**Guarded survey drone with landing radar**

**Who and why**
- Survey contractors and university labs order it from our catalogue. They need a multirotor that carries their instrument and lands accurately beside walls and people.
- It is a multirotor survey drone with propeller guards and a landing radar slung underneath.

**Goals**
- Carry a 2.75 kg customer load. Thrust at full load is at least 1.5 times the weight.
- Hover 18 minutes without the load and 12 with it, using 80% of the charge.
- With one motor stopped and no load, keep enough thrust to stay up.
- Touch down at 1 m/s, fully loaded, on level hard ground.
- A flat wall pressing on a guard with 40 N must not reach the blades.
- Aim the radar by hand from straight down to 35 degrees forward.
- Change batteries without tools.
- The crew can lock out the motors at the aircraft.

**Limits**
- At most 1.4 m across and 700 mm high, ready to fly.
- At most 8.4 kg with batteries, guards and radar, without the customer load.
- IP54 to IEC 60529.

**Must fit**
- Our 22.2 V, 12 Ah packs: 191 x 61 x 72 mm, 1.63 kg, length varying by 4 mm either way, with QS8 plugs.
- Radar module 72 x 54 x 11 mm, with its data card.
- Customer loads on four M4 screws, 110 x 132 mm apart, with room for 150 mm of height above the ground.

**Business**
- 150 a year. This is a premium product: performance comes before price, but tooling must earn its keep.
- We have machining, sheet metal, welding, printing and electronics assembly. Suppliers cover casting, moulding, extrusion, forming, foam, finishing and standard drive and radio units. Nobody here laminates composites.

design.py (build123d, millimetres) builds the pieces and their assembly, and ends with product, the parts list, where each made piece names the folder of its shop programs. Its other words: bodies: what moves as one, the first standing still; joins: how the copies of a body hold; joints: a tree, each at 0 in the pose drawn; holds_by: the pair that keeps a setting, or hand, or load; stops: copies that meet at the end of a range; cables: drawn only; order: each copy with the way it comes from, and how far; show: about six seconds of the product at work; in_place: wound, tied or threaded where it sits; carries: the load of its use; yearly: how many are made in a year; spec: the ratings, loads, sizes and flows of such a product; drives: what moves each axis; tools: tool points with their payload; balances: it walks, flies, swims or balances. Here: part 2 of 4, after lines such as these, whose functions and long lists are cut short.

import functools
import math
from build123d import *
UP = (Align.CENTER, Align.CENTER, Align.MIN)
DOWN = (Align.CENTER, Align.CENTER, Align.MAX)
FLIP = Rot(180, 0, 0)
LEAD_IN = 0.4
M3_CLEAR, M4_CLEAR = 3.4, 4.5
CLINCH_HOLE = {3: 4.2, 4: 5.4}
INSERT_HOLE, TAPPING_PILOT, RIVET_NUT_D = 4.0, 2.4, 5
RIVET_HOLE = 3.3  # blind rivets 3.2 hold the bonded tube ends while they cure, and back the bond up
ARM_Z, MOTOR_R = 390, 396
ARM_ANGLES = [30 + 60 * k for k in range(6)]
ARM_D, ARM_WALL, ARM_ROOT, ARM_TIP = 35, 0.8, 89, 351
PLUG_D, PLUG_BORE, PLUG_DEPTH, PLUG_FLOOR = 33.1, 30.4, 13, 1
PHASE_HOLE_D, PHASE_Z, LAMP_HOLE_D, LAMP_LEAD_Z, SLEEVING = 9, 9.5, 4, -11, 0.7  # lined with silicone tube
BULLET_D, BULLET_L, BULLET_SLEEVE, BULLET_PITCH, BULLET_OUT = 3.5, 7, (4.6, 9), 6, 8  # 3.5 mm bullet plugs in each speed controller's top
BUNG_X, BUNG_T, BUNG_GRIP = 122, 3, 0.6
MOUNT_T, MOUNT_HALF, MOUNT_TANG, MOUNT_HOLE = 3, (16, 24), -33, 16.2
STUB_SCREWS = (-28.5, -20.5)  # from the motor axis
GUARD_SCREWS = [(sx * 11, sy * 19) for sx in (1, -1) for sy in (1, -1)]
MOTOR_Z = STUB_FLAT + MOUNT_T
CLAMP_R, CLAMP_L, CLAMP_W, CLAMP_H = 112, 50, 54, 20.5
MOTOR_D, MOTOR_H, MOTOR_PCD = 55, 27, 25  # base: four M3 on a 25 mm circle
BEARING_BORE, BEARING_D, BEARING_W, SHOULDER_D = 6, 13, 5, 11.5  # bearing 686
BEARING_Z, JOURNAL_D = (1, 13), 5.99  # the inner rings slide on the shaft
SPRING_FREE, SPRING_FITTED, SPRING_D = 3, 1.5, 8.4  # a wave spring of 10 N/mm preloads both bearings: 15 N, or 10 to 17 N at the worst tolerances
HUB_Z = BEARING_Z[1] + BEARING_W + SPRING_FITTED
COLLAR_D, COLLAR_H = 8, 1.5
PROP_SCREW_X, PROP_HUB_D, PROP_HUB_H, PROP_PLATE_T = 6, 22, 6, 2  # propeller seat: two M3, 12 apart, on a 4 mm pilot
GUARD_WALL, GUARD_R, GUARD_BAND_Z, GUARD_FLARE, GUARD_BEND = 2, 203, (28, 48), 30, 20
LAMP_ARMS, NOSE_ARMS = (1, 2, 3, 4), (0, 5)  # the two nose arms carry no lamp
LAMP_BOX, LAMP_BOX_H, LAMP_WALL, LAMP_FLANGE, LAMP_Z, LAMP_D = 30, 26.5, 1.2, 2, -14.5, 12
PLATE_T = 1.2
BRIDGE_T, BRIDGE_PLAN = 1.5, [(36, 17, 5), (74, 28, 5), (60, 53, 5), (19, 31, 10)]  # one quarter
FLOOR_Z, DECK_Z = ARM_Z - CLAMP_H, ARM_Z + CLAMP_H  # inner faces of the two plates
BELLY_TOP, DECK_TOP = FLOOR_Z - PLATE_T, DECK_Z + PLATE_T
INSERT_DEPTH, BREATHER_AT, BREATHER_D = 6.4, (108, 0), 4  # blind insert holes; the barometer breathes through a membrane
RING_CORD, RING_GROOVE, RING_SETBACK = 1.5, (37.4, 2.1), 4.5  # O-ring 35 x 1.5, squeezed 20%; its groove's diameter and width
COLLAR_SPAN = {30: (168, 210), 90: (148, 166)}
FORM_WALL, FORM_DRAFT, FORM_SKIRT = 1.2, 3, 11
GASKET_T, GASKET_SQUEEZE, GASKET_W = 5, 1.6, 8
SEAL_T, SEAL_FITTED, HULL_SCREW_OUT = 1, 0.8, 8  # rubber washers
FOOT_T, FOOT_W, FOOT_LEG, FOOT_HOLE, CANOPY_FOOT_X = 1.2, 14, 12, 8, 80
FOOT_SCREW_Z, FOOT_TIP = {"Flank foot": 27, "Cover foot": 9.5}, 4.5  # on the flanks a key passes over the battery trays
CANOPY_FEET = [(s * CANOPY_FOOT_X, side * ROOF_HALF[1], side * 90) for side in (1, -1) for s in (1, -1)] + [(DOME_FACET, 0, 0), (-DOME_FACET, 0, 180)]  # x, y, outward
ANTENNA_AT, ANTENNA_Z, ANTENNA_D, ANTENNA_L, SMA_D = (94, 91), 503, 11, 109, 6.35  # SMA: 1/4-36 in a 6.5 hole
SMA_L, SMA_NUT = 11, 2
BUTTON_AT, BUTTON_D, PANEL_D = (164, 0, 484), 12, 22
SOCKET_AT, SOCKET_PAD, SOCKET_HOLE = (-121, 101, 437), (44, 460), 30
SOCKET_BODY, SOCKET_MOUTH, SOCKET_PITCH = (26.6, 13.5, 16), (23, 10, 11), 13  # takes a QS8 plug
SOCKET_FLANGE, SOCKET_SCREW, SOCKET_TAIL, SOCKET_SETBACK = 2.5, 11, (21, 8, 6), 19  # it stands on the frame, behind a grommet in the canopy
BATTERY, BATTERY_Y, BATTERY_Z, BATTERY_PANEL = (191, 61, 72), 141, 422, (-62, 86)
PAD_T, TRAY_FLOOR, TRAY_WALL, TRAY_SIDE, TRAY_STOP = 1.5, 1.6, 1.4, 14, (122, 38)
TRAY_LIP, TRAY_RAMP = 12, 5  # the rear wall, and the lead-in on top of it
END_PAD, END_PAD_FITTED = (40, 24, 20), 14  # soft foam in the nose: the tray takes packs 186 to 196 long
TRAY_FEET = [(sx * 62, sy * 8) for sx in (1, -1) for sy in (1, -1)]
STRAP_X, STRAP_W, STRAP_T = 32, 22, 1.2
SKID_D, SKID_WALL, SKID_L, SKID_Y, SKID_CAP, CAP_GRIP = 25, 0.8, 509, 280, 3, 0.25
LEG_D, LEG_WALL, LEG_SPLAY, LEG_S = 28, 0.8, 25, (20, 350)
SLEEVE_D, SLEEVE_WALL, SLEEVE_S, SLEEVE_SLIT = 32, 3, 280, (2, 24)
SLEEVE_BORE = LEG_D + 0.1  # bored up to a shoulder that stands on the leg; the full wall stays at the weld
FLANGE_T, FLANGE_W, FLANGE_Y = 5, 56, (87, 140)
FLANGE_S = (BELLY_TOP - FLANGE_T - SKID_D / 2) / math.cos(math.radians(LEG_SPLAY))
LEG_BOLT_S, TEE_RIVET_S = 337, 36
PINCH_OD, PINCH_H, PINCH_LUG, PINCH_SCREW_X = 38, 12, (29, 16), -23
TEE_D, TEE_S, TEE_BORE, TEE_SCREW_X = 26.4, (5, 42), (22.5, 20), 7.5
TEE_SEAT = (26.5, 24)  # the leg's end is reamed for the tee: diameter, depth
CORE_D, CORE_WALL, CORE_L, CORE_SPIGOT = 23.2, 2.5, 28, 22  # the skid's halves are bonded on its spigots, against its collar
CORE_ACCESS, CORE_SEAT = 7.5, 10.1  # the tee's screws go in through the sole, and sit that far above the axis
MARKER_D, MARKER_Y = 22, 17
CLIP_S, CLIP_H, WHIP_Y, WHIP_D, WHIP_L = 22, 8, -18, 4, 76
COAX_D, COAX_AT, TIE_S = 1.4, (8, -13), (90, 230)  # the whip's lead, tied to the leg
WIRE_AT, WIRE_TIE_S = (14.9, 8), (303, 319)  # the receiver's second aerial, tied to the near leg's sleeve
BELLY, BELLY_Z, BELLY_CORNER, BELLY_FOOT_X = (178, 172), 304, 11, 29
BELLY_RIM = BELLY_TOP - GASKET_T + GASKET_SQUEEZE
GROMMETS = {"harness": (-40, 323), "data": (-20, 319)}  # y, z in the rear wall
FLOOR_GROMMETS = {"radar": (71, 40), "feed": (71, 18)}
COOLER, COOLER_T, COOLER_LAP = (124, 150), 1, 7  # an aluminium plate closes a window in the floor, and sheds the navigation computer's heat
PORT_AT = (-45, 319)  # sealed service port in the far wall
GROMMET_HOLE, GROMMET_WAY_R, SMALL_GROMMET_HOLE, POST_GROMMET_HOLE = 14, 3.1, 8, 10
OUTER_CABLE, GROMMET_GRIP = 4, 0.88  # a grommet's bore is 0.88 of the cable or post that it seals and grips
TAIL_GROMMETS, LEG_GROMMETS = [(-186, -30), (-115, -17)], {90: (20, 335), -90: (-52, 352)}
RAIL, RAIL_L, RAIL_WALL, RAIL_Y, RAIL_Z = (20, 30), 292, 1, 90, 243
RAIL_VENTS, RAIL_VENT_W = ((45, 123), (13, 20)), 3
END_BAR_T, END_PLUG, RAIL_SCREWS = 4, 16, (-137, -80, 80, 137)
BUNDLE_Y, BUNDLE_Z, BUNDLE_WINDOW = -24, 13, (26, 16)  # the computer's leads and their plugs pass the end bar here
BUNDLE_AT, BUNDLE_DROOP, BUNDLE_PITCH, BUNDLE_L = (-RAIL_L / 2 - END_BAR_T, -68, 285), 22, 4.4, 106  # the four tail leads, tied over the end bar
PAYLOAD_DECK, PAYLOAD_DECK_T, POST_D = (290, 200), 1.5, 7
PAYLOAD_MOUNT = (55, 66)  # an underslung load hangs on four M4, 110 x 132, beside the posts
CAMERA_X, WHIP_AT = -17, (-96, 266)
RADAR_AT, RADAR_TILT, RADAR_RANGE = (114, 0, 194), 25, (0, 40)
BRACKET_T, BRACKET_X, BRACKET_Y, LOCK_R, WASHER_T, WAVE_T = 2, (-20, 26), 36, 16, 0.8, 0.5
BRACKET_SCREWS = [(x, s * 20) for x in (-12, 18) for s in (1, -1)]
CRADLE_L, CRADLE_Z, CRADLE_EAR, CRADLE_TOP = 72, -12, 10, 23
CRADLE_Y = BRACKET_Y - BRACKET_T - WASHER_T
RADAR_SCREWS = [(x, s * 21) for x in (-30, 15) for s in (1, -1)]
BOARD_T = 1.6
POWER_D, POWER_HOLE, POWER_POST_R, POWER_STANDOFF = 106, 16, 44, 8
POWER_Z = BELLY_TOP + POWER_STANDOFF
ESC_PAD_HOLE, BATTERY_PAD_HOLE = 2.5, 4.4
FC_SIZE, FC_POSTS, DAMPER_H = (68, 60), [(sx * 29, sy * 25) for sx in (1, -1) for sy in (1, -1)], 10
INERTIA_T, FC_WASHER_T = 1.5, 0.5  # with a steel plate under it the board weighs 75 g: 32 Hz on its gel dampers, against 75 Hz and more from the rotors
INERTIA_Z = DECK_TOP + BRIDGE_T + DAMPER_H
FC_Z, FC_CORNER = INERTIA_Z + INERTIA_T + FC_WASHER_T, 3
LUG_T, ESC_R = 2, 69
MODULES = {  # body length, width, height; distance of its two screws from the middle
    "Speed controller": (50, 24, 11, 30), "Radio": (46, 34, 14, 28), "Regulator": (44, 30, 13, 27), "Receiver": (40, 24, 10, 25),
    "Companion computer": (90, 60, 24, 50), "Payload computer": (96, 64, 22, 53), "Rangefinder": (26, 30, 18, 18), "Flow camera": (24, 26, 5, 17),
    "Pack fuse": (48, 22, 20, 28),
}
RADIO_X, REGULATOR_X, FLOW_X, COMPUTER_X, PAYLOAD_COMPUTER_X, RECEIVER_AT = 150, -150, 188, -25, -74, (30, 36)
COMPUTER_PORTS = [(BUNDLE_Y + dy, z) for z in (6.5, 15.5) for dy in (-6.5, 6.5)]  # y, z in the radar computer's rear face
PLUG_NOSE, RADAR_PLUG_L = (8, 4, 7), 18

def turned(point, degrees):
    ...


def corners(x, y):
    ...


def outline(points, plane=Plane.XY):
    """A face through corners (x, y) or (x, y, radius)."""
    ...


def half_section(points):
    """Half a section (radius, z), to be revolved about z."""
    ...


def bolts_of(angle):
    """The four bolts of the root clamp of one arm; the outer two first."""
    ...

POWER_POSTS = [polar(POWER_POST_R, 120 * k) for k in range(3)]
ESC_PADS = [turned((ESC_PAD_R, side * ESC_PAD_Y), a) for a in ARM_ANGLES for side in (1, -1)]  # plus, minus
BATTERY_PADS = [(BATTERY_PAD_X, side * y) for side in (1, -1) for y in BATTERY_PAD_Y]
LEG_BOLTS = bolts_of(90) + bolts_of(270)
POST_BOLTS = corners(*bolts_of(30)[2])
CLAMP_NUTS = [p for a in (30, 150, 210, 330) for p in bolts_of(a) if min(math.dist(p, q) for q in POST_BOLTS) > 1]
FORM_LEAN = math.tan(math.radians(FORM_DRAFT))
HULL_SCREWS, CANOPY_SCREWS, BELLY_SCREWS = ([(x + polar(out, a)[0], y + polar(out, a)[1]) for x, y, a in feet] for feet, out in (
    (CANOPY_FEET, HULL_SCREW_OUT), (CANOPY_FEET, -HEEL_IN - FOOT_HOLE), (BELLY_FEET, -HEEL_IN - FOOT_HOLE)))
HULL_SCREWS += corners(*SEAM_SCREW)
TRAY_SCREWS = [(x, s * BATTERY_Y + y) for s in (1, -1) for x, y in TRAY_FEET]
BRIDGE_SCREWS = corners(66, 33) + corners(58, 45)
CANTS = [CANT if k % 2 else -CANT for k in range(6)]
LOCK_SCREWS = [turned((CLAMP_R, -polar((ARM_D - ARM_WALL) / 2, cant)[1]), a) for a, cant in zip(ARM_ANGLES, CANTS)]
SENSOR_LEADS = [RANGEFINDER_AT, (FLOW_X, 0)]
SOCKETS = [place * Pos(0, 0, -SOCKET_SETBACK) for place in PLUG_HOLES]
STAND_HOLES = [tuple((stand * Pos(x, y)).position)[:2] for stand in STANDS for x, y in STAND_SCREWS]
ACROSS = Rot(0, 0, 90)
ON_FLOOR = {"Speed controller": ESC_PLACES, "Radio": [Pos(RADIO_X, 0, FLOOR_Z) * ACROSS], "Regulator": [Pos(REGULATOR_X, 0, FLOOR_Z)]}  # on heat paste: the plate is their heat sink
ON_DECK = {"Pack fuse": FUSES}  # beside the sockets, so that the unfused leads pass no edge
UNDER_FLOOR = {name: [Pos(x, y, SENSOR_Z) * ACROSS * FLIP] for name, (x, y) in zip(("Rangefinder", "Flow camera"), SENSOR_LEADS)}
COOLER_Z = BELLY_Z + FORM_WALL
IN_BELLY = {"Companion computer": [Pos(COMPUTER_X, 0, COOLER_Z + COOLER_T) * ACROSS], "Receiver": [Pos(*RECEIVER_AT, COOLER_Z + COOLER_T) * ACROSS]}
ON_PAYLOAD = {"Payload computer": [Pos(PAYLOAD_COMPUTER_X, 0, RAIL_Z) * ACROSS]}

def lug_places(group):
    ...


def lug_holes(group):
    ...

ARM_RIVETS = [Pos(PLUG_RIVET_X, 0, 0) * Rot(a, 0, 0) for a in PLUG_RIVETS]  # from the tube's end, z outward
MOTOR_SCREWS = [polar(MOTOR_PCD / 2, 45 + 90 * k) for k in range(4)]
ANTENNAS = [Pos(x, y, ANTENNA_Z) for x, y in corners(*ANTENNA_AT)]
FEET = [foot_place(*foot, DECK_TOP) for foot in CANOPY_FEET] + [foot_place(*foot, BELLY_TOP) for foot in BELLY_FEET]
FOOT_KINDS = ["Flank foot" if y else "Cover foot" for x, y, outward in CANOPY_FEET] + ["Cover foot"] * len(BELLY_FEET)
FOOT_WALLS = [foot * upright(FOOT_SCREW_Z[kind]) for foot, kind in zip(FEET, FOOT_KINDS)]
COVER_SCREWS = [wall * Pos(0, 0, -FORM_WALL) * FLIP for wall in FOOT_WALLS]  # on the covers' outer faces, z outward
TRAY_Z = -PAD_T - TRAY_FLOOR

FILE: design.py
TRAY_DROP = BATTERY_Z - DECK_TOP


def make_battery_tray():
    end, inner = BATTERY[0] / 2, BATTERY[1] + 2 * STRAP_T + 1
    outer, (stop_x, stop_z), front, side = inner + 2 * TRAY_WALL, TRAY_STOP, end + END_PAD_FITTED, TRAY_Z + TRAY_SIDE
    with BuildPart() as tray:
        back, mouth = -end - TRAY_WALL, TRAY_LIP + 1.5 * TRAY_RAMP
        extrude(outline([(back, TRAY_Z), (stop_x, TRAY_Z, 5), (stop_x, stop_z - 10, 10), (end, stop_z), (end - 10, side), (back + 10, side),
                         (back, mouth), (back - TRAY_RAMP, mouth), (back, TRAY_LIP - 1)], Plane.XZ), outer / 2, both=True)
        pocket = [(-end, -PAD_T), (front, -PAD_T), (front, stop_z), (-end - TRAY_RAMP, stop_z), (-end - TRAY_RAMP, mouth), (-end, TRAY_LIP)]
        hollow = [(front + TRAY_WALL, TRAY_Z - 1), (stop_x - 5, TRAY_Z - 1), (stop_x - TRAY_WALL, TRAY_Z + 5), (stop_x - TRAY_WALL, stop_z - 16), (front + TRAY_WALL, stop_z - 8)]
        for room in (pocket, hollow):
            extrude(outline(room, Plane.XZ), inner / 2, both=True, mode=Mode.SUBTRACT)
        with BuildSketch(Plane.XY.offset(-PAD_T)):  # feet
            with Locations(*[(x, 0) for x, y in TRAY_FEET if y > 0]):
                Rectangle(2, BATTERY[1] - 8)
                SlotOverall(2 * TRAY_FEET[0][1] + 10, 10, rotation=90)
        extrude(amount=PAD_T - TRAY_DROP)
        with Locations(*[(x, y, -PAD_T) for x, y in TRAY_FEET]):
            Cylinder(3.3, TRAY_DROP - PAD_T - 3, align=DOWN, mode=Mode.SUBTRACT)
            Cylinder(M3_CLEAR / 2, TRAY_DROP, align=DOWN, mode=Mode.SUBTRACT)
        with BuildSketch(Plane.XY.offset(-PAD_T)):  # strap slots and windows
            with Locations(*corners(STRAP_X, (inner + BATTERY[1]) / 4 - 0.25)):
                Rectangle(STRAP_W + 2, (inner - BATTERY[1]) / 2 + 0.5)
            with Locations((0, 0), (81, 0), (-81, 0)):
                RectangleRounded(20, 42, 6)
        extrude(amount=-TRAY_FLOOR, mode=Mode.SUBTRACT)
    return tray.part


def make_battery_pad():
    with BuildPart() as pad:
        with BuildSketch():
            RectangleRounded(BATTERY[0] - 7, BATTERY[1] - 5, 4)
            with Locations(*TRAY_FEET):
                Circle(4, mode=Mode.SUBTRACT)
            RectangleRounded(90, 36, 6, mode=Mode.SUBTRACT)
        extrude(amount=-PAD_T)
    return pad.part


def make_end_pad():
    with BuildPart() as pad:
        with BuildSketch():
            RectangleRounded(*END_PAD[:2], 4)
        extrude(amount=END_PAD[2])
    return pad.part


def make_battery():
    """A soft pack in a sleeve, whose end caps and edges frame the cells on both sides."""
    with BuildPart() as pack:
        Box(*BATTERY, align=UP)
        fillet(pack.edges(), 4)
        with BuildSketch(*[Plane.XZ.offset(s * BATTERY[1] / 2) for s in (1, -1)]):
            with Locations((sum(BATTERY_PANEL) / 2, BATTERY[2] / 2)):
                RectangleRounded(BATTERY_PANEL[1] - BATTERY_PANEL[0], BATTERY[2] - 12, 5)
        extrude(amount=1.2, both=True, mode=Mode.SUBTRACT)
    return pack.part


def make_battery_strap():
    height = BATTERY[2] - TRAY_Z
    side, low, high = BATTERY[1] / 2, TRAY_Z, BATTERY[2]
    loop = lambda t: [(side + t, low - t, t + 0.2), (side + t, high + t, t + 4), (-side - t, high + t, t + 4), (-side - t, low - t, t + 0.2)]
    with BuildPart() as strap:
        extrude(outline(loop(STRAP_T), Plane.YZ), STRAP_W / 2, both=True)
        extrude(outline(loop(0), Plane.YZ), STRAP_W / 2, both=True, mode=Mode.SUBTRACT)
        with BuildSketch(Plane.XZ.offset(side + 0.5)):  # buckle
            with Locations((0, low + 0.56 * height)):
                RectangleRounded(STRAP_W + 6, 22, 6)
                with Locations((0, 4.5), (0, -4.5)):
                    SlotOverall(STRAP_W - 2, 4, mode=Mode.SUBTRACT)
        extrude(amount=4)
    return strap.part


# ---------------------------------------------------------------- landing gear; z is s, x along the skid
def cross_hole(s):
    return Plane.XZ * Pos(0, s)


def make_leg():
    with BuildPart() as leg:
        with BuildSketch(Plane.XY.offset(LEG_S[0])):
            Circle(LEG_D / 2)
            Circle(LEG_D / 2 - LEG_WALL, mode=Mode.SUBTRACT)
        extrude(amount=LEG_S[1] - LEG_S[0])
        with Locations((0, 0, LEG_S[0])):
            Cylinder(TEE_SEAT[0] / 2, TEE_SEAT[1], align=UP, mode=Mode.SUBTRACT)
        for s, d in ((LEG_BOLT_S, M3_CLEAR), (TEE_RIVET_S, RIVET_HOLE)):
            with Locations(cross_hole(s)):
                Cylinder(d / 2, 2 * LEG_D, mode=Mode.SUBTRACT)
    return leg.part


def make_leg_sleeve():
    """Mitred under its flange, and slit where the collar pinches it onto the leg."""
    with BuildPart() as sleeve:
        with BuildSketch(Plane.XY.offset(SLEEVE_S)):
            Circle(SLEEVE_D / 2)
            Circle(SLEEVE_D / 2 - SLEEVE_WALL, mode=Mode.SUBTRACT)
        extrude(amount=FLANGE_S - SLEEVE_S + SLEEVE_D)
        split(bisect_by=Plane(Pos(0, 0, FLANGE_S) * Rot(-LEG_SPLAY, 0, 0)), keep=Keep.BOTTOM)
        with Locations((0, 0, SLEEVE_S)):
            Cylinder(SLEEVE_BORE / 2, LEG_S[1] - SLEEVE_S, align=UP, mode=Mode.SUBTRACT)
            Cone(SLEEVE_BORE / 2 + LEAD_IN, SLEEVE_BORE / 2, LEAD_IN, align=UP, mode=Mode.SUBTRACT)
        with Locations(cross_hole(LEG_BOLT_S)):
            Cylinder(M3_CLEAR / 2, 2 * SLEEVE_D, mode=Mode.SUBTRACT)
        with BuildSketch(Plane.YZ):
            with Locations((0, SLEEVE_S)):
                SlotOverall(2 * SLEEVE_SLIT[1], SLEEVE_SLIT[0], rotation=90)
        extrude(amount=-SLEEVE_D, mode=Mode.SUBTRACT)
    return sleeve.part


SLEEVE_Y = SKID_Y - FLANGE_S * math.sin(math.radians(LEG_SPLAY))


def make_leg_flange():
    """x, y as in the aircraft; z = 0 under the lower plate."""
    with BuildPart() as flange:
        with BuildSketch():
            with Locations((0, sum(FLANGE_Y) / 2)):
                RectangleRounded(FLANGE_W, FLANGE_Y[1] - FLANGE_Y[0], 6)
            with Locations((0, SLEEVE_Y)):
                Circle(12, mode=Mode.SUBTRACT)
            with Locations(*bolts_of(90)):
                Circle(M3_CLEAR / 2, mode=Mode.SUBTRACT)
        extrude(amount=-FLANGE_T)
    return flange.part


def pinch_outline():
    reach, width = PINCH_LUG
    with BuildSketch() as plan:
        Circle(PINCH_OD / 2)
        Rectangle(reach, width, align=(Align.MAX, Align.CENTER))
        fillet(plan.vertices().filter_by_position(Axis.X, 1 - reach, -1), 3.2)
        fillet(plan.vertices().group_by(Axis.X)[0], 1)
    return plan.face()


def make_pinch_collar():
    reach, width = PINCH_LUG
    with BuildPart() as collar:
        with BuildSketch():
            add(pinch_outline())
            Circle(SLEEVE_D / 2 + 0.025, mode=Mode.SUBTRACT)
            Rectangle(reach, SLEEVE_SLIT[0], align=(Align.MAX, Align.CENTER), mode=Mode.SUBTRACT)
        extrude(amount=PINCH_H)
        with Locations(Plane.XZ * Pos(PINCH_SCREW_X, PINCH_H / 2)):
            Cylinder(M4_CLEAR / 2, width / 2, align=DOWN, mode=Mode.SUBTRACT)
            Cylinder(2, width / 2, align=UP, mode=Mode.SUBTRACT)
    return collar.part


def make_skid_tee():
    r, c = TEE_D / 2, LEAD_IN
    with BuildPart() as tee:
        revolve(half_section([(0, TEE_S[0]), (LEG_D / 2, TEE_S[0]), (LEG_D / 2, LEG_S[0]), (r, LEG_S[0]), (r, TEE_S[1] - c), (r - c, TEE_S[1]),
                              (TEE_BORE[0] / 2, TEE_S[1]), (TEE_BORE[0] / 2, TEE_BORE[1]), (0, TEE_BORE[1])]), Axis.Z)
        Cylinder(SKID_D / 2, 2 * LEG_D, rotation=(0, 90, 0), mode=Mode.SUBTRACT)
        with Locations((TEE_SCREW_X, 0), (-TEE_SCREW_X, 0)):
            Cylinder(2, TEE_BORE[1] + 1, align=UP, mode=Mode.SUBTRACT)
        with Locations(cross_hole(TEE_RIVET_S)):
            Cylinder(RIVET_HOLE / 2, 2 * LEG_D, mode=Mode.SUBTRACT)
    return tee.part


def make_skid():
    """Half a skid, from the core's collar outward."""
    with BuildPart() as skid:
        with BuildSketch(Plane.YZ.offset(CORE_L / 2)):
            Circle(SKID_D / 2)
            Circle(SKID_D / 2 - SKID_WALL, mode=Mode.SUBTRACT)
        extrude(amount=(SKID_L - CORE_L) / 2)
    return skid.part


def make_skid_core():
    """The skid's middle, screwed to the tee from beneath."""
    r, c, collar, end = CORE_D / 2, LEAD_IN, CORE_L / 2, CORE_L / 2 + CORE_SPIGOT
    half = [(end, SKID_D / 2 - CORE_WALL), (end, r - c), (end - c, r), (collar, r), (collar, SKID_D / 2)]
    with BuildPart() as core:
        revolve(outline(half + [(-x, y) for x, y in half[::-1]]), Axis.X)
        with Locations((TEE_SCREW_X, 0, CORE_SEAT), (-TEE_SCREW_X, 0, CORE_SEAT)):
            Cylinder(M4_CLEAR / 2, SKID_D, align=UP, mode=Mode.SUBTRACT)
            Cylinder(CORE_ACCESS / 2, SKID_D, align=DOWN, mode=Mode.SUBTRACT)
    return core.part


def make_skid_marker():  # kept above the skid's sole, so that the drone lands on the tube
    with BuildPart() as marker:
        with Locations((0, -MARKER_Y, (MARKER_D - SKID_D) / 2 + 0.2)):
            Sphere(MARKER_D / 2)
            with Locations(Plane.XZ.offset(MARKER_D / 2)):
                Cylinder(2.5, 4, mode=Mode.SUBTRACT)
        Cylinder(SKID_D / 2 + 0.05, 2 * MARKER_D, rotation=(0, 90, 0), mode=Mode.SUBTRACT)
    return marker.part


def make_whip_clip():
    with BuildPart() as clip:
        with BuildSketch():
            Circle(LEG_D / 2 + 1.6)
            with Locations((0, WHIP_Y + 1)):
                RectangleRounded(14, 10, 1)
            Circle(LEG_D / 2 + 0.1, mode=Mode.SUBTRACT)
        extrude(amount=CLIP_H)
        with Locations(Plane.YZ * Pos(WHIP_Y, CLIP_H / 2)):
            Cylinder(WHIP_D / 2 + 0.1, LEG_D, mode=Mode.SUBTRACT)
    return clip.part


# ---------------------------------------------------------------- belly box and payload; x, y as in the aircraft
def on_belly_wall(outward, along, z):
    """A place on the belly box's outer face, z outward. along is y on the end walls and x on the sides."""
    half = BELLY[outward % 180 // 90] / 2
    shift = Pos(0, along, 0) if outward % 180 == 0 else Pos(along, 0, 0)
    return shift * Rot(0, 0, outward) * Pos(half - (BELLY_RIM - z) * FORM_LEAN, 0, z) * Rot(0, 90 + FORM_DRAFT, 0)


GROMMET_PLACE, FEED_PLACE = (Pos(x, y, BELLY_Z) * FLIP for x, y in FLOOR_GROMMETS.values())
LEG_GROMMET_PLACES, PORT_PLACE = [on_belly_wall(outward, *spot) for outward, spot in LEG_GROMMETS.items()], on_belly_wall(90, *PORT_AT)
SMALL_GROMMET_PLACES = [*(on_belly_wall(180, y, z) for y, z in GROMMETS.values()), FEED_PLACE]
POST_GROMMET_PLACES = [Pos(x, y, BELLY_Z) * FLIP for x, y in POST_BOLTS]
BELLY_HOLES = [
    (GROMMET_PLACE, GROMMET_HOLE), *((place, SMALL_GROMMET_HOLE) for place in SMALL_GROMMET_PLACES + LEG_GROMMET_PLACES), *((place, M3_CLEAR) for place in COVER_SCREWS[len(CANOPY_FEET):]),
    *((place, POST_GROMMET_HOLE) for place in POST_GROMMET_PLACES), (PORT_PLACE, BUTTON_D + 0.5)]
COOLER_WINDOW = [(x, y, 6) for x, y in corners(COOLER[0] / 2 - COOLER_LAP, COOLER[1] / 2 - COOLER_LAP)]


def belly_body(wall=0):
    """The belly box's outside, or with a wall the tool that it is drawn over."""
    grow = FORM_SKIRT * FORM_LEAN - wall
    with BuildPart() as body:
        with BuildSketch(Plane.XY.offset(BELLY_RIM + FORM_SKIRT)):
            RectangleRounded(BELLY[0] + 2 * grow, BELLY[1] + 2 * grow, BELLY_CORNER + grow)
        extrude(amount=BELLY_Z + wall - BELLY_RIM - FORM_SKIRT, taper=FORM_DRAFT)
        fillet(body.edges().group_by(Axis.Z)[0], 4.2 - wall)
    return body.part


def make_belly_box():
    with BuildPart() as box:
        add(belly_body())
        add(belly_body(FORM_WALL), mode=Mode.SUBTRACT)
        split(bisect_by=Plane.XY.offset(BELLY_RIM), keep=Keep.BOTTOM)
        for place, d in BELLY_HOLES:
            with Locations(place):
                Cylinder(d / 2, 4 * FORM_WALL, mode=Mode.SUBTRACT)
        extrude(outline(COOLER_WINDOW, Plane.XY.offset(BELLY_Z)), 2 * FORM_WALL, both=True, mode=Mode.SUBTRACT)
    return box.part


def make_cooling_plate():
    with BuildPart() as plate:
        with BuildSketch():
            RectangleRounded(*COOLER, 10)
            with Locations(*lug_holes(IN_BELLY)):
                Circle(M3_CLEAR / 2, mode=Mode.SUBTRACT)
        extrude(amount=COOLER_T)
    return plate.part


POST_L, POST_TAP, POST_DRILL = BELLY_TOP - RAIL_Z, 9, 12
TOMMY_D, TOMMY_Z = 2, 48  # a pin through this hole holds the post while its screws are tightened


def make_payload_post():
    with BuildPart() as post:
        with BuildSketch():
            Circle(POST_D / 2)
        extrude(amount=POST_L)
        with Locations(Pos(0, 0, POST_L), FLIP):
            Cylinder(1.5, POST_TAP, align=DOWN, mode=Mode.SUBTRACT)
            Cylinder(1.25, POST_DRILL, align=DOWN, mode=Mode.SUBTRACT)
        with Locations(cross_hole(TOMMY_Z)):
            Cylinder(TOMMY_D / 2, 2 * POST_D, mode=Mode.SUBTRACT)
    return post.part


CAMERA_SCREWS = [(CAMERA_X + 7, s * 9) for s in (1, -1)]
RAIL_SCREW_HOLES = [(x, s * RAIL_Y) for s in (1, -1) for x in (RAIL_SCREWS[0], RAIL_SCREWS[-1])]
RAIL_NUTS = [(x, s * RAIL_Y) for s in (1, -1) for x in RAIL_SCREWS[1:-1]]
PAYLOAD_WINDOWS = [(0, 65, 84, 36), (0, -65, 84, 36), (42, 0, 64, 42), (-46, 0, 32, 42), (111, 57, 54, 44), (111, -57, 54, 44), (-111, 0, 54, 158)]  # x, y, length, width


def make_payload_deck():
    """Its top is z = 0."""
    with BuildPart() as deck:
        with BuildSketch():
            RectangleRounded(*PAYLOAD_DECK, 4)
            for x, y, length, width in PAYLOAD_WINDOWS:
                with Locations((x, y)):
                    RectangleRounded(length, width, 8, mode=Mode.SUBTRACT)
            with Locations(*POST_BOLTS, *RAIL_SCREW_HOLES, *RAIL_NUTS, *CAMERA_SCREWS):
                Circle(M3_CLEAR / 2, mode=Mode.SUBTRACT)
            with Locations(*lug_holes(ON_PAYLOAD), *[(RADAR_AT[0] + x, y) for x, y in BRACKET_SCREWS]):
                Circle(CLINCH_HOLE[3] / 2, mode=Mode.SUBTRACT)
            with Locations(*corners(*PAYLOAD_MOUNT)):
                Circle(CLINCH_HOLE[4] / 2, mode=Mode.SUBTRACT)
        extrude(amount=-PAYLOAD_DECK_T)
    return deck.part


WHIP_SCREWS = [(WHIP_AT[0] + dx, WHIP_AT[1] - RAIL_Z) for dx in (10, 20)]


def make_payload_rail():
    """z = 0 on the deck. Both sides are slotted, so that it serves left and right."""
    with BuildPart() as rail:
        with BuildSketch(Plane.YZ):
            with Locations((0, RAIL[1] / 2)):
                Rectangle(*RAIL)
                Rectangle(RAIL[0] - 2 * RAIL_WALL, RAIL[1] - 2 * RAIL_WALL, mode=Mode.SUBTRACT)
        extrude(amount=RAIL_L / 2, both=True)
        (start, end), heights = RAIL_VENTS
        with BuildSketch(Plane.XZ):
            with Locations(*[((start + end) / 2, z) for z in heights]):
                SlotOverall(end - start, RAIL_VENT_W)
        extrude(amount=RAIL[0], both=True, mode=Mode.SUBTRACT)
        with Locations(*[Plane.XZ * Pos(x, z) for x, z in WHIP_SCREWS]):
            Cylinder(RIVET_NUT_D / 2, RAIL[0], align=UP, mode=Mode.SUBTRACT)
        with Locations(*[(x, 0) for x in (RAIL_SCREWS[0], RAIL_SCREWS[-1])]):
            Cylinder(M3_CLEAR / 2, 2 * RAIL_WALL + 1, mode=Mode.SUBTRACT)
        with Locations(*[(x, 0) for x in RAIL_SCREWS[1:-1]]):
            Cylinder(RIVET_NUT_D / 2, 2 * RAIL_WALL + 1, mode=Mode.SUBTRACT)
    return rail.part


def make_end_bar():
    """Closes the frame at +x, with a plug in each rail. z = 0 on the deck."""
    width, play = 2 * RAIL_Y + RAIL[0], 0.2
    with BuildPart() as bar:
        with BuildSketch(Plane.YZ.offset(RAIL_L / 2)):
            with Locations((0, RAIL[1] / 2)):
                RectangleRounded(width, RAIL[1], 2)
        extrude(amount=END_BAR_T)
        with BuildSketch(Plane.YZ.offset(RAIL_L / 2)):
            with Locations((0, RAIL[1] / 2)):
                RectangleRounded(2 * RAIL_Y - RAIL[0] - 4, RAIL[1] - 4, 2)
        extrude(amount=END_BAR_T - 1.4, mode=Mode.SUBTRACT)
        with BuildSketch(Plane.YZ.offset(RAIL_L / 2)):
            with Locations((RAIL_Y, RAIL[1] / 2 - play), (-RAIL_Y, RAIL[1] / 2 - play)):
                RectangleRounded(RAIL[0] - 2 * (RAIL_WALL + play), RAIL[1] - 2 * (RAIL_WALL + play), 1.5)
                with Locations((0, 4)):
                    RectangleRounded(RAIL[0] - 6, RAIL[1] - 14, 1.5, mode=Mode.SUBTRACT)
        extrude(amount=-END_PLUG)
        with Locations((RAIL_SCREWS[-1], RAIL_Y), (RAIL_SCREWS[-1], -RAIL_Y)):
            Cylinder(TAPPING_PILOT / 2, 14, align=UP, mode=Mode.SUBTRACT)
        with BuildSketch(Plane.YZ.offset(RAIL_L / 2)):
            with Locations((-BUNDLE_Y, BUNDLE_Z)):
                RectangleRounded(*BUNDLE_WINDOW, 4)
        extrude(amount=END_BAR_T, mode=Mode.SUBTRACT)
    return bar.part


BRACKET_TOP = RAIL_Z - PAYLOAD_DECK_T - RADAR_AT[2]
BRACKET_SIDE = [(BRACKET_X[0], BRACKET_TOP), (BRACKET_X[0], 8, 8), (-7, -9, 7), (9, -8, 7), (10, 24, 8), (BRACKET_X[1], 37, 5), (BRACKET_X[1], BRACKET_TOP)]
BRACKET_WINDOW = [(-14, 37, 2), (-14, 24, 2), (3, 24, 2), (16, 37, 2)]


def u_section(half_width, base, tip, t):
    """A sheet bent to a U, across x: its outer corners at base, its legs out to tip."""
    way = math.copysign(t, tip - base)
    side = [(half_width, base, 2 * t), (half_width, tip), (half_width - t, tip), (half_width - t, base + way, t)]
    return outline(side + [(-p[0], *p[1:]) for p in side[::-1]], Plane.YZ)


def bracket_side():
    """One cheek, in x and z from the pivot. The lock screw's slot ends the tilt."""
    with BuildSketch() as cheek:
        add(outline(BRACKET_SIDE))
        add(outline(BRACKET_WINDOW), mode=Mode.SUBTRACT)
        Circle(2.1, mode=Mode.SUBTRACT)
        SlotArc(CenterArc((0, 0), LOCK_R, 90 + RADAR_RANGE[0] + 0.7, RADAR_RANGE[1] - RADAR_RANGE[0] - 1.4, mode=Mode.PRIVATE), 4.4, mode=Mode.SUBTRACT)
    return cheek.face()


def make_radar_bracket():
    """The pivot is the y axis."""
    with BuildPart() as bracket:
        extrude(u_section(BRACKET_Y, BRACKET_TOP, -20, BRACKET_T), 40, both=True)
        extrude(Plane.XZ * bracket_side(), BRACKET_Y + 1, both=True, mode=Mode.INTERSECT)
        with Locations(*BRACKET_SCREWS):
            Hole(M3_CLEAR / 2)
    return bracket.part


CRADLE_SIDE = [(CRADLE_EAR, CRADLE_Z), (CRADLE_EAR, CRADLE_TOP, 8), (-CRADLE_EAR, CRADLE_TOP, 8), (-CRADLE_EAR, CRADLE_Z)]
CRADLE_FLAT = CRADLE_Y - 2 * BRACKET_T - 2  # the base's half width; the ears' bends lie outside it


def make_radar_cradle():
    """The pivot is the y axis; the radar looks along -z."""
    with BuildPart() as cradle:
        extrude(u_section(CRADLE_Y, CRADLE_Z, CRADLE_TOP, BRACKET_T), CRADLE_EAR, both=True)
        extrude(outline(CRADLE_SIDE, Plane.XZ), CRADLE_Y + 1, both=True, mode=Mode.INTERSECT)
        with BuildSketch(Plane.XY.offset(CRADLE_Z)):
            RectangleRounded(CRADLE_L, 2 * CRADLE_FLAT, 4)
            with Locations(*RADAR_SCREWS):
                Circle(M3_CLEAR / 2, mode=Mode.SUBTRACT)
        extrude(amount=BRACKET_T)
        with Locations(Plane.XZ, Plane.XZ * Pos(0, LOCK_R)):
            Cylinder(CLINCH_HOLE[4] / 2, 3 * CRADLE_Y, mode=Mode.SUBTRACT)
    return cradle.part


# ---------------------------------------------------------------- boards
def make_power_board():
    with BuildPart() as board:
        with BuildSketch():
            Circle(POWER_D / 2)
            Circle(POWER_HOLE / 2, mode=Mode.SUBTRACT)
            for places, d in ((POWER_POSTS, 3.2), (ESC_PADS, ESC_PAD_HOLE), (BATTERY_PADS, BATTERY_PAD_HOLE)):
                with Locations(*places):
                    Circle(d / 2, mode=Mode.SUBTRACT)
        extrude(amount=BOARD_T)
    return board.part


def make_flight_controller():
    with BuildPart() as board:
        with BuildSketch():
            RectangleRounded(*FC_SIZE, FC_CORNER)
            with Locations(*FC_POSTS):
                Circle(1.6, mode=Mode.SUBTRACT)
        extrude(amount=BOARD_T)
    return board.part


def make_inertia_plate():
    with BuildPart() as plate:
        with BuildSketch():
            RectangleRounded(*FC_SIZE, FC_CORNER)
            with Locations(*FC_POSTS):
                Circle(M3_CLEAR / 2, mode=Mode.SUBTRACT)
        extrude(amount=INERTIA_T)
    return plate.part


# ---------------------------------------------------------------- standard and bought parts
def screw(d, length, head, key):
    """A screw from half the section of its head, with a hexagon socket of that size."""
    with BuildPart() as part:
        revolve(half_section([(0, -length), (0.38 * d, -length), (d / 2, 0.12 * d - length), *head, (0, head[-1][1])]), Axis.Z)
        with BuildSketch(Plane.XY.offset(head[-1][1])):
            RegularPolygon(key / 2, 6, major_radius=False)
        extrude(amount=-0.5 * key, mode=Mode.SUBTRACT)
    return part.part


def make_cap_screw(d, length):
    r = {3: 2.75, 4: 3.5}[d]
    return screw(d, length, [(d / 2, 0), (r, 0), (r, 0.9 * d), (0.9 * r, d)], {3: 2.5, 4: 3}[d])


def make_button_screw(d, length):
    r, h = 0.95 * d, 0.55 * d
    return screw(d, length, [(d / 2, 0), (r, 0), (r, 0.15 * h), (0.8 * r, 0.65 * h), (0.45 * r, h)], {3: 2, 4: 2.5}[d])


def make_countersunk_screw(length):
    return screw(3, length, [(1.5, -1.86), (3.36, 0)], 2)


def make_tapping_screw(d, length):
    r, h = 0.95 * d, 0.83 * d
    with BuildPart() as part:
        revolve(half_section([(0, -length), (0.1 * d, -length), (d / 2, 0.8 * d - length), (d / 2, 0), (r, 0), (r, 0.55 * h), (0.65 * r, h), (0, h)]), Axis.Z)
        with Locations((0, 0, h)):
            Box(d, 0.2 * d, 0.5 * h, align=DOWN, mode=Mode.SUBTRACT)
            Box(0.2 * d, d, 0.5 * h, align=DOWN, mode=Mode.SUBTRACT)
    return part.part


def make_ring(bore, outside, height):
    with BuildPart() as ring:
        Cylinder(outside / 2, height, align=UP)
        Hole(bore / 2)
    return ring.part


def make_lock_nut():
    with BuildPart() as nut:
        with BuildSketch():
            RegularPolygon(2.75, 6, major_radius=False)
        extrude(amount=2.4)
        with Locations((0, 0, 2.4)):
            Cone(2.6, 2.2, 1.6, align=UP)
        Hole(1.5)
    return nut.part


def make_clinch_nut(d):
    with BuildPart() as nut:
        Cylinder({3: 3.15, 4: 3.95}[d], d / 2, align=UP)
        Cylinder(CLINCH_HOLE[d] / 2, 0.9, align=DOWN)
        Hole(d / 2)
    return nut.part


def make_insert():
    with BuildPart() as insert:
        Cylinder(INSERT_HOLE / 2, 5, align=DOWN)
        Hole(1.5)
    return insert.part


def make_blind_rivet():  # as set, without the bulge behind the wall
    r = RIVET_HOLE / 2
    with BuildPart() as rivet:
        revolve(half_section([(0, -6), (r, -6), (r, 0), (3, 0), (3, 0.3), (2, 1, 2), (0.9, 1.1), (0.9, 0), (0, 0)]), Axis.Z)
    return rivet.part

def make_phase_plug():
    with BuildPart() as plug:
        Cylinder(BULLET_SLEEVE[0] / 2, BULLET_SLEEVE[1], align=UP)
        Cylinder((BULLET_D + PLUG_GRIP) / 2, BULLET_L, align=DOWN)
        chamfer(plug.edges().sort_by(Axis.Z)[0], LEAD_IN)
    return plug.part


RIVET_NUT_THREAD = (-3, -7)


def make_rivet_nut():  # as set, without the bulge behind the wall
    start, end = RIVET_NUT_THREAD
    with BuildPart() as nut:
        Cylinder(RIVET_NUT_D / 2, -end, align=DOWN)
        Cylinder(1.9, -start, align=DOWN, mode=Mode.SUBTRACT)
        Hole(1.5)
    return nut.part


def make_breather():
    with BuildPart() as patch:
        Cylinder(BREATHER_D / 2 + 3, 0.4, align=UP)
    return patch.part


def make_arm_seal():
    with BuildPart() as ring:
        Torus((ARM_D + RING_CORD) / 2, RING_CORD / 2)
    return ring.part


def make_cable_tie(d, wire_at=None):
    """Drawn tight round a tube or a bundle of that diameter, and over a wire that lies on it."""
    with BuildPart() as tie:
        with BuildSketch():
            Circle(d / 2 + 1)
            if wire_at:
                with Locations(wire_at):
                    Circle(COAX_D / 2 + 1.2)
                    Circle(COAX_D / 2 + 0.1, mode=Mode.SUBTRACT)
            with Locations((0, -d / 2 - 1.5)):
                Rectangle(4, 3)
            Circle(d / 2, mode=Mode.SUBTRACT)
        extrude(amount=2.5)
    return tie.part


def make_bundle_tie():
    """Its base sticks on the end bar; the origin lies in the bundle above it."""
    bar = RAIL_Z + RAIL[1] - BUNDLE_AT[2]
    with BuildPart() as tie:
        with Locations(Rot(0, -90 - BUNDLE_DROOP, 0) * Pos(0, 0, 6)):
            add(make_cable_tie(BUNDLE_PITCH * math.sqrt(2) + OUTER_CABLE))
        with Locations((0, 0, bar)):
            Box(1.5, 13, 13, align=(Align.MAX, Align.CENTER, Align.MAX))
            Box(5, 4, 8, align=(Align.MAX, Align.CENTER, Align.CENTER))
    return tie.part


def make_outer_ring():
    r = BEARING_D / 2
    with BuildPart() as ring:
        revolve(half_section([(5.4, 0), (r, 0), (r, BEARING_W), (5.4, BEARING_W), (5.4, BEARING_W - 0.3), (4.2, BEARING_W - 0.3), (4.2, 0.3), (5.4, 0.3)]), Axis.Z)
    return ring.part


def make_module(name):
    """A cased electronic unit on z = 0, with a lug at each end."""
    length, width, height, reach = MODULES[name]
    with BuildPart() as module:
        Box(length, width, height, align=UP)
        fillet(module.edges().filter_by(Axis.Z), 2)
        with BuildSketch():
            SlotOverall(2 * reach + 7, 8)
            with Locations((reach, 0), (-reach, 0)):
                Circle(1.6, mode=Mode.SUBTRACT)
        extrude(amount=LUG_T)
        with Locations((0, 0, height)):
            if name in UNDER_FLOOR:  # lenses
                with Locations((6, 0), (-6, 0)):
                    Cylinder(4.5, 1, align=DOWN, mode=Mode.SUBTRACT)
            elif name != "Pack fuse":  # cooling ribs
                with GridLocations(4, 1, int(length / 4) - 5, 1):
                    Box(2, width * 0.3, 1.5, align=DOWN, mode=Mode.SUBTRACT)
        if name == "Speed controller":
            with Locations(*[(k * BULLET_PITCH, -BULLET_OUT, height) for k in (-1, 0, 1)]):
                Cylinder(BULLET_D / 2, BULLET_L + 1, align=DOWN, mode=Mode.SUBTRACT)
        if name == "Payload computer":
            with Locations(*[Pos(y, width / 2, z) * Rot(-90, 0, 0) for y, z in COMPUTER_PORTS]):
                Box(*PLUG_NOSE, align=DOWN, mode=Mode.SUBTRACT)
    return module.part


def make_damper():
    with BuildPart() as damper:
        revolve(half_section([(0, -4), (1.5, -4), (1.5, 0), (4, 0), (4, 1), (2.8, 3), (4, DAMPER_H - 5), (4, DAMPER_H), (1.5, DAMPER_H), (1.5, DAMPER_H - 5), (0, DAMPER_H - 5)]), Axis.Z)
    return damper.part


def make_panel_part(head_d, head_h, body_d, body_l, crown):
    """A round unit that goes into a hole from outside; z = 0 under its head."""
    with BuildPart() as part:
        Cylinder(head_d / 2, head_h, align=UP)
        fillet(part.edges().sort_by(Axis.Z)[-1], crown)
        Cylinder(body_d / 2, body_l, align=DOWN)
    return part.part


def make_grommet(hole, through, ways=((0, 0),)):
    """z = 0 in the middle of the wall; through is the diameter of what passes each way."""
    r, t = hole / 2, PLATE_T / 2
    with BuildPart() as grommet:
        revolve(half_section([(0, -t - 1.2), (r + 1.5, -t - 1.2), (r + 1.5, -t), (r, -t), (r, t), (r + 1.5, t), (r + 1.5, t + 1.2), (0, t + 1.2)]), Axis.Z)
        with Locations(*[(x, -y) for x, y in ways]):
            Hole(round(GROMMET_GRIP * through, 1) / 2)
    return grommet.part


def make_antenna():
    r = ANTENNA_D / 2
    with BuildPart() as antenna:
        revolve(half_section([(SMA_D / 2, 0), (r + 0.5, 0), (r + 0.5, 12), (r, 14), (r, ANTENNA_L - 13, 30), (2.8, ANTENNA_L, 2), (0, ANTENNA_L), (0, 9), (SMA_D / 2, 9)]), Axis.Z)
    return antenna.part


def make_antenna_jack():
    with BuildPart() as jack:
        with BuildSketch():
            RegularPolygon(4, 6, major_radius=False)
        extrude(amount=-2.5)
        Cylinder(SMA_D / 2, SMA_L, align=UP)
        Cylinder(2, 8, align=DOWN)
    return jack.part


def make_satellite_receiver():
    with BuildPart() as receiver:
        Box(30, 30, 5, align=UP)
        Box(25, 25, 10, align=UP)
        fillet(receiver.edges().filter_by(Axis.Z), 2)
    return receiver.part


PLUG_L, PLUG_GRIP, PLUG_CORNER = 26, 0.04, 4


def make_battery_socket():
    """z = 0 on its stand."""
    with BuildPart() as socket:
        with BuildSketch():
            RectangleRounded(SOCKET_BODY[0], 2 * SOCKET_SCREW + 7, PLUG_CORNER)
            with Locations((0, SOCKET_SCREW), (0, -SOCKET_SCREW)):
                Circle(1.6, mode=Mode.SUBTRACT)
        extrude(amount=SOCKET_FLANGE)
        for (width, height, length), side in ((SOCKET_BODY, 1), (SOCKET_TAIL, -1)):
            with BuildSketch():
                RectangleRounded(width, height, PLUG_CORNER - 1)
            extrude(amount=side * length)
        with BuildSketch(Plane.XY.offset(SOCKET_BODY[2])):
            add(plug_nose(0))
        extrude(amount=-SOCKET_MOUTH[2], mode=Mode.SUBTRACT)
    return socket.part


def plug_nose(grip):
    """Two bevelled corners key the poles."""
    x, y, key = (SOCKET_MOUTH[0] + grip) / 2, (SOCKET_MOUTH[1] + grip) / 2, 2.5
    return outline([(x, -y), (x, y), (key - x, y), (-x, y - key), (-x, key - y), (key - x, -y)])


def make_battery_plug():
    with BuildPart() as plug:
        with BuildSketch():
            RectangleRounded(*SOCKET_BODY[:2], PLUG_CORNER)
        extrude(amount=PLUG_L)
        extrude(plug_nose(PLUG_GRIP), SOCKET_MOUTH[2] - 1, dir=(0, 0, -1))
    return plug.part


def make_plug_grommet():
    with BuildPart() as grommet:
        add(make_grommet(SOCKET_HOLE, SOCKET_BODY[1]))
        with BuildSketch():
            RectangleRounded(SOCKET_BODY[0] - 0.6, SOCKET_BODY[1] - 0.6, PLUG_CORNER - 0.3)
        extrude(amount=3 * FORM_WALL, both=True, mode=Mode.SUBTRACT)
    return grommet.part


def make_panel_nut(d, across, height):
    with BuildPart() as nut:
        with BuildSketch():
            RegularPolygon(across / 2, 6, major_radius=False)
            Circle(d / 2, mode=Mode.SUBTRACT)
        extrude(amount=height)
    return nut.part


def make_skid_cap():
    r = SKID_D / 2
    with BuildPart() as cap:
        revolve(half_section([(0, SKID_CAP), (r, SKID_CAP, 1.5), (r, 0), (r - SKID_WALL + CAP_GRIP, 0), (r - SKID_WALL + CAP_GRIP, -10), (r - SKID_WALL - 1, -12), (r - 2.4, -12), (r - 2.4, 1), (0, 1)]), Axis.Z)
    return cap.part


def make_leg_whip():
    with BuildPart() as whip:
        Cylinder(WHIP_D / 2, WHIP_L + 7, align=UP)
        fillet(whip.edges().sort_by(Axis.Z)[-1], 1.5)
    return whip.part


def make_rail_whip():
    """A dipole on a foot; z = 0 on the rail's side, y up."""
    with BuildPart() as whip:
        with BuildSketch():
            with Locations((11, 0)):
                RectangleRounded(28, 13, 3)
            with Locations(*[(x - WHIP_AT[0], 0) for x, z in WHIP_SCREWS]):
                Circle(1.6, mode=Mode.SUBTRACT)
        extrude(amount=3)
        with Locations(Pos(1, 12, 6.5) * Rot(90, 0, 0) * Rot(0, -3, 0)):
            Cylinder(4.5, 20, align=UP)
            Cylinder(3.6, 74, align=UP)
        fillet(whip.edges().filter_by(GeomType.CIRCLE).sort_by(Axis.Y)[0], 2)
    return whip.part


def make_camera():
    """Looks down from z = 0."""
    with BuildPart() as camera:
        with Locations((5, 0)):
            Box(38, 28, 17, align=DOWN)
        fillet(camera.edges().filter_by(Axis.Z), 3)
        Cylinder(10, 38, align=DOWN)
        with Locations((0, 0, -36)):
            Cylinder(11, 11, align=DOWN)
        with Locations((0, 0, -47)):
            Cylinder(8.5, 2, align=UP, mode=Mode.SUBTRACT)
        with Locations(*[(x - CAMERA_X, y) for x, y in CAMERA_SCREWS]):
            Cylinder(1.5, 6, align=DOWN, mode=Mode.SUBTRACT)
    return camera.part


RADAR_SIZE, CAPTURE_SIZE, CAPTURE_POST = (CRADLE_L, 54, 11), (CRADLE_L - 2, 50, 9), 5
RADAR_PORT_X, CAPTURE_PORT_X = (-21, -8), 27


def make_radar():
    """Hangs from z = 0, with its antenna arrays below."""
    with BuildPart() as radar:
        Box(*RADAR_SIZE, align=DOWN)
        fillet(radar.edges().filter_by(Axis.Z), 3)
        with Locations((8, 0, -RADAR_SIZE[2])):
            with GridLocations(6, 5, 7, 8):
                Box(3.5, 3, 0.3, align=DOWN)
        with Locations(*RADAR_SCREWS):
            Cylinder(1.5, 8, align=DOWN, mode=Mode.SUBTRACT)
        with Locations(*[Pos(x, -RADAR_SIZE[1] / 2, -RADAR_SIZE[2] / 2) * Rot(90, 0, 0) for x in RADAR_PORT_X]):
            Box(*PLUG_NOSE, align=DOWN, mode=Mode.SUBTRACT)
    return radar.part


def make_capture_board():
    """The radar's data card, on four spacers of its own."""
    length, width, height = CAPTURE_SIZE
    with BuildPart() as card:
        with Locations(*RADAR_SCREWS):
            Cylinder(2.8, CAPTURE_POST, align=UP)
        with Locations((0, 0, CAPTURE_POST)):
            Box(length, width, BOARD_T, align=UP)
            with Locations((CAPTURE_PORT_X, 10 - width / 2), (CAPTURE_PORT_X, 10)):
                Box(14, 20, height, align=UP)
            with Locations(Pos(CAPTURE_PORT_X, -width / 2, 5) * Rot(90, 0, 0)):
                Box(*PLUG_NOSE, align=DOWN, mode=Mode.SUBTRACT)
            with Locations((-12, 0)):
                Box(18, 18, 4, align=UP)
        with Locations(*RADAR_SCREWS):
            Hole(1.6)
    return card.part


def make_radar_plug():
    with BuildPart() as plug:
        Box(11, 7, RADAR_PLUG_L, align=UP)
        fillet(plug.edges().filter_by(Axis.Z), 2.5)
        Box(PLUG_NOSE[0] + PLUG_GRIP, PLUG_NOSE[1] + PLUG_GRIP, PLUG_NOSE[2], align=DOWN)
    return plug.part


# ---------------------------------------------------------------- where everything sits
def at(points, z, turn=Location()):
    return [Pos(x, y, z) * turn for x, y in points]


def within(frames, *places):
    return [frame * place for frame in frames for place in places]


ROOTS = [Rot(0, 0, a) * Pos(0, 0, ARM_Z) for a in ARM_ANGLES]
CLAMPS = within(ROOTS, Pos(CLAMP_R, 0, 0))
ARMS = [root * Rot(cant, 0, 0) for root, cant in zip(ROOTS, CANTS)]
TIPS = within(ARMS, Pos(ARM_TIP, 0, 0))
MOTORS = within(ARMS, Pos(MOTOR_R, 0, MOTOR_Z))
ROTORS = [motor * Rot(0, 0, phase) for motor, phase in zip(MOTORS, (-30, -70, 30, -20, 90, 45))]
UNDER_GUARD = Pos(0, 0, -MOUNT_T - GUARD_WALL)
LIT = [MOTORS[k] for k in LAMP_ARMS]
SIDES = [Location(), Rot(0, 0, 180)]
LEGS = within(SIDES, Pos(0, SKID_Y, SKID_D / 2) * Rot(LEG_SPLAY, 0, 0))
PACKS = [Pos(0, s * BATTERY_Y, BATTERY_Z) for s in (1, -1)]
MID_WALL, INSIDE, SEALED = Pos(0, 0, -FORM_WALL / 2), Pos(0, 0, -FORM_WALL) * FLIP, Pos(0, 0, SEAL_FITTED)
MODULE_BOLTS = at(lug_holes(IN_BELLY), COOLER_Z, FLIP)
PIVOT = Pos(*RADAR_AT)
CRADLE = PIVOT * Rot(0, -RADAR_TILT, 0)
TO_X, TO_Y, FROM_X, FROM_Y = Rot(0, 90, 0), Rot(-90, 0, 0), Rot(0, -90, 0), Rot(90, 0, 0)  # z along +x, +y, -x, -y
DECK_UNDER = RAIL_Z - PAYLOAD_DECK_T
RAIL_WHIP = Pos(WHIP_AT[0], -RAIL_Y - RAIL[0] / 2, WHIP_AT[1]) * FROM_Y
RADAR_PORTS = [(x, -RADAR_SIZE[1] / 2, CRADLE_Z - RADAR_SIZE[2] / 2) for x in RADAR_PORT_X] + [(CAPTURE_PORT_X, -CAPTURE_SIZE[1] / 2, CRADLE_Z + BRACKET_T + CAPTURE_POST + 5)]


def both_cheeks(y, z, outward=True):
    return [CRADLE * Pos(0, s * y, z) * (TO_Y if (s > 0) == outward else FROM_Y) for s in (1, -1)]


ESC_TOP, PAYLOAD_BACK = FLOOR_Z + MODULES["Speed controller"][2], PAYLOAD_COMPUTER_X - MODULES["Payload computer"][1] / 2
SOCKET_BOLTS = within(SOCKETS, Pos(0, SOCKET_SCREW, 0), Pos(0, -SOCKET_SCREW, 0))
BUNDLE = Pos(*BUNDLE_AT) * Rot(0, -90 - BUNDLE_DROOP, 0)  # z along the leads
WHIP_HOLES = [RAIL_WHIP * Pos(x - WHIP_AT[0], 0, 0) for x, z in WHIP_SCREWS]
PLACES = {
    "Lower plate": [Pos(0, 0, BELLY_TOP)],
    "Upper plate": [Pos(0, 0, DECK_Z)],
    "Floor nut": at(CLAMP_NUTS + lug_holes(ON_FLOOR), BELLY_TOP, FLIP) + at(BELLY_SCREWS + lug_holes(UNDER_FLOOR), FLOOR_Z),
    "Deck nut": at(TRAY_SCREWS + BRIDGE_SCREWS + CANOPY_SCREWS + STAND_HOLES + lug_holes(ON_DECK), DECK_Z, FLIP) + at(LOCK_SCREWS, DECK_TOP),
    "Standoff": at(POWER_POSTS, BELLY_TOP),
    "Breather": at([BREATHER_AT], FLOOR_Z),
    "Hull shell": within(SIDES, Pos(0, 0, ARM_Z) * FLIP) + within(SIDES, Pos(0, 0, ARM_Z)),
    "Insert": at(HULL_SCREWS, FLOOR_Z, FLIP) + at(HULL_SCREWS, DECK_Z),
    "Hull screw": at(HULL_SCREWS, BELLY_TOP, FLIP) + at(HULL_SCREWS, DECK_TOP),
    "Root clamp": within(CLAMPS, FLIP) + CLAMPS,
    "Clamp sleeve": at([bolt for a in ARM_ANGLES for bolt in bolts_of(a)], FLOOR_Z),
    "Lock screw": at(LOCK_SCREWS, DECK_TOP + 1.5),
    "Clamp bolt": at(CLAMP_NUTS, DECK_TOP),
    "Post bolt": at(POST_BOLTS, DECK_TOP),
    "Leg bolt": at(LEG_BOLTS, DECK_TOP),
    "Leg nut": at(LEG_BOLTS, BELLY_TOP - FLANGE_T, FLIP),
    "Arm": ARMS,
    "Arm plug": TIPS,
    "Phase liner": within(TIPS, Pos(PLUG_FLOOR - 1, 0, PHASE_Z) * TO_X),
    "Lamp liner": within([TIPS[k] for k in LAMP_ARMS], Pos(PLUG_FLOOR - 1, 0, LAMP_LEAD_Z) * TO_X),
    "Arm bung": within([ARMS[k] for k in LAMP_ARMS], Plane.YZ.offset(BUNG_X).location),
    "Nose bung": within([ARMS[k] for k in NOSE_ARMS], Plane.YZ.offset(BUNG_X).location),
    "Arm seal": [root * Pos(COLLAR_SPAN[90 if a % 180 == 90 else 30][1] - RING_SETBACK, 0, 0) * TO_X for root, a in zip(ROOTS, ARM_ANGLES)],
    "Arm rivet": within(within(TIPS, *ARM_RIVETS), Pos(0, 0, ARM_D / 2)),
    "Phase plug": at([turned((ESC_R + BULLET_OUT, k * BULLET_PITCH), a) for a in ARM_ANGLES for k in (-1, 0, 1)], ESC_TOP),
    "Motor mount": MOTORS,
    "Mount screw": within(MOTORS, *[Pos(x, 0, 0) for x in STUB_SCREWS]),
    "Motor base": MOTORS,
    "Motor screw": within(MOTORS, *at(MOTOR_SCREWS, -MOUNT_T, FLIP)),
    "Stator": MOTORS,
    "Bearing outer ring": within(MOTORS, *[Pos(0, 0, z) for z in BEARING_Z]),
    "Bearing inner ring": within(ROTORS, *[Pos(0, 0, z) for z in BEARING_Z]),
    "Preload spring": within(ROTORS, Pos(0, 0, HUB_Z - SPRING_FITTED)),
    "Bell": ROTORS,
    "Magnet ring": ROTORS,
    "Motor shaft": ROTORS,
    "Shaft collar": within(ROTORS, Pos(0, 0, BEARING_Z[0])),
    "Collar screw": within(ROTORS, Pos(0, 0, BEARING_Z[0] - COLLAR_H) * FLIP),
    "Clockwise propeller": within(ROTORS[0::2], Pos(0, 0, MOTOR_H)),
    "Anticlockwise propeller": within(ROTORS[1::2], Pos(0, 0, MOTOR_H)),
    "Propeller plate": within(ROTORS, Pos(0, 0, MOTOR_H + PROP_HUB_H)),
    "Propeller screw": within(ROTORS, *[Pos(s * PROP_SCREW_X, 0, MOTOR_H + PROP_HUB_H + PROP_PLATE_T) for s in (1, -1)]),
    "Guard": MOTORS,
    "Lamp box": within(LIT, UNDER_GUARD),
    "Lamp": within(LIT, UNDER_GUARD * Pos(LAMP_BOX / 2, 0, LAMP_Z) * TO_X),
    "Lamp screw": within(LIT, *[UNDER_GUARD * p for p in at(GUARD_SCREWS, -LAMP_FLANGE, FLIP)]),
    "Guard screw": within([MOTORS[k] for k in range(6) if k not in LAMP_ARMS], *[UNDER_GUARD * p for p in at(GUARD_SCREWS, 0, FLIP)]),
    "Leg flange": within(SIDES, Pos(0, 0, BELLY_TOP)),
    "Leg sleeve": LEGS,
    "Leg": LEGS,
    "Pinch collar": within(LEGS, Pos(0, 0, SLEEVE_S + 1)),
    "Pinch screw": within(LEGS, Pos(PINCH_SCREW_X, PINCH_LUG[1] / 2, SLEEVE_S + 1 + PINCH_H / 2) * TO_Y),
    "Leg screw": within(LEGS, Pos(0, SLEEVE_D / 2, LEG_BOLT_S) * TO_Y),
    "Sleeve nut": within(LEGS, Pos(0, -SLEEVE_D / 2, LEG_BOLT_S) * FROM_Y),
    "Skid tee": LEGS,
    "Tee rivet": within(LEGS, Pos(0, LEG_D / 2, TEE_RIVET_S) * TO_Y, Pos(0, -LEG_D / 2, TEE_RIVET_S) * FROM_Y),
    "Skid": within(LEGS, *SIDES),
    "Skid core": LEGS,
    "Skid screw": within(LEGS, *[Pos(s * TEE_SCREW_X, 0, CORE_SEAT) * FLIP for s in (1, -1)]),
    "Skid cap": within(LEGS, Pos(SKID_L / 2, 0, 0) * TO_X, Pos(-SKID_L / 2, 0, 0) * FROM_X),
    "Skid marker": [Pos(0, -SKID_Y, SKID_D / 2)],
    "Whip clip": [LEGS[0] * Pos(0, 0, CLIP_S)],
    "Leg whip": [LEGS[0] * Pos(7, WHIP_Y, CLIP_S + CLIP_H / 2) * FROM_X],
    "Cable tie": [LEGS[0] * Pos(0, 0, s) for s in TIE_S],
    "Sleeve tie": [LEGS[1] * Pos(0, 0, s) for s in WIRE_TIE_S],
    "Bundle tie": [Pos(*BUNDLE_AT)],
    "Power board": [Pos(0, 0, POWER_Z)],
    "Board screw": at(POWER_POSTS, POWER_Z + BOARD_T),
    "Bridge": [Pos(0, 0, DECK_TOP)],
    "Bridge nut": at(FC_POSTS, DECK_TOP, FLIP),
    "Bridge screw": at(BRIDGE_SCREWS, DECK_TOP + BRIDGE_T),
    "Damper": at(FC_POSTS, DECK_TOP + BRIDGE_T),
    "Inertia plate": [Pos(0, 0, INERTIA_Z)],
    "Controller washer": at(FC_POSTS, FC_Z - FC_WASHER_T),
    "Flight controller": [Pos(0, 0, FC_Z)],
    "Controller screw": at(FC_POSTS, FC_Z + BOARD_T),
    **ON_FLOOR, **ON_DECK, **UNDER_FLOOR, **IN_BELLY, **ON_PAYLOAD,
    "Module screw": within(lug_places(ON_FLOOR), Pos(0, 0, LUG_T)),
    "Fuse screw": within(lug_places(ON_DECK), Pos(0, 0, LUG_T)),
    "Sensor seal": at(SENSOR_LEADS, BELLY_TOP, FLIP),
    "Sensor washer": at(lug_holes(UNDER_FLOOR), BELLY_TOP, FLIP),
    "Sensor screw": within(lug_places(UNDER_FLOOR), Pos(0, 0, LUG_T)),
    "Computer screw": within(lug_places(ON_PAYLOAD), Pos(0, 0, LUG_T)),
    "Computer plug": [Pos(PAYLOAD_BACK, y, RAIL_Z + z) * FROM_X * ACROSS for y, z in COMPUTER_PORTS],
    "Belly module screw": within(MODULE_BOLTS, SEALED),
    "Belly module nut": within(lug_places(IN_BELLY), Pos(0, 0, LUG_T)),
    "Belly box": [Location()],
    "Cooling plate": [Pos(0, 0, COOLER_Z)],
    "Port seal": [PORT_PLACE],
    "Service port": [PORT_PLACE * SEALED],
    "Port nut": [PORT_PLACE * INSIDE],
    "Belly gasket": [Pos(0, 0, BELLY_TOP - GASKET_T)],
    "Grommet": [GROMMET_PLACE * MID_WALL],
    "Small grommet": at(TAIL_GROMMETS, BELLY_TOP + PLATE_T / 2) + within(SMALL_GROMMET_PLACES, MID_WALL),
    "Coax grommet": within(LEG_GROMMET_PLACES, MID_WALL),
    "Post grommet": within(POST_GROMMET_PLACES, MID_WALL),
    "Canopy gasket": [Pos(0, 0, DECK_TOP)],
    "Canopy": [Location()],
    **{name: [foot for foot, kind in zip(FEET, FOOT_KINDS) if kind == name] for name in FOOT_SCREW_Z},
    "Foot screw": within(FEET, Pos(FOOT_HOLE, 0, FOOT_T)),
    "Foot nut": within(FOOT_WALLS, Pos(0, 0, FOOT_T)),
    "Cover screw": within(COVER_SCREWS, SEALED),
    "Screw seal": COVER_SCREWS + MODULE_BOLTS,
    "Antenna jack": within(ANTENNAS, Pos(0, 0, -FORM_WALL)),
    "Antenna seal": ANTENNAS,
    "Antenna nut": within(ANTENNAS, SEALED),
    "Antenna": within(ANTENNAS, SEALED * Pos(0, 0, SMA_NUT)),
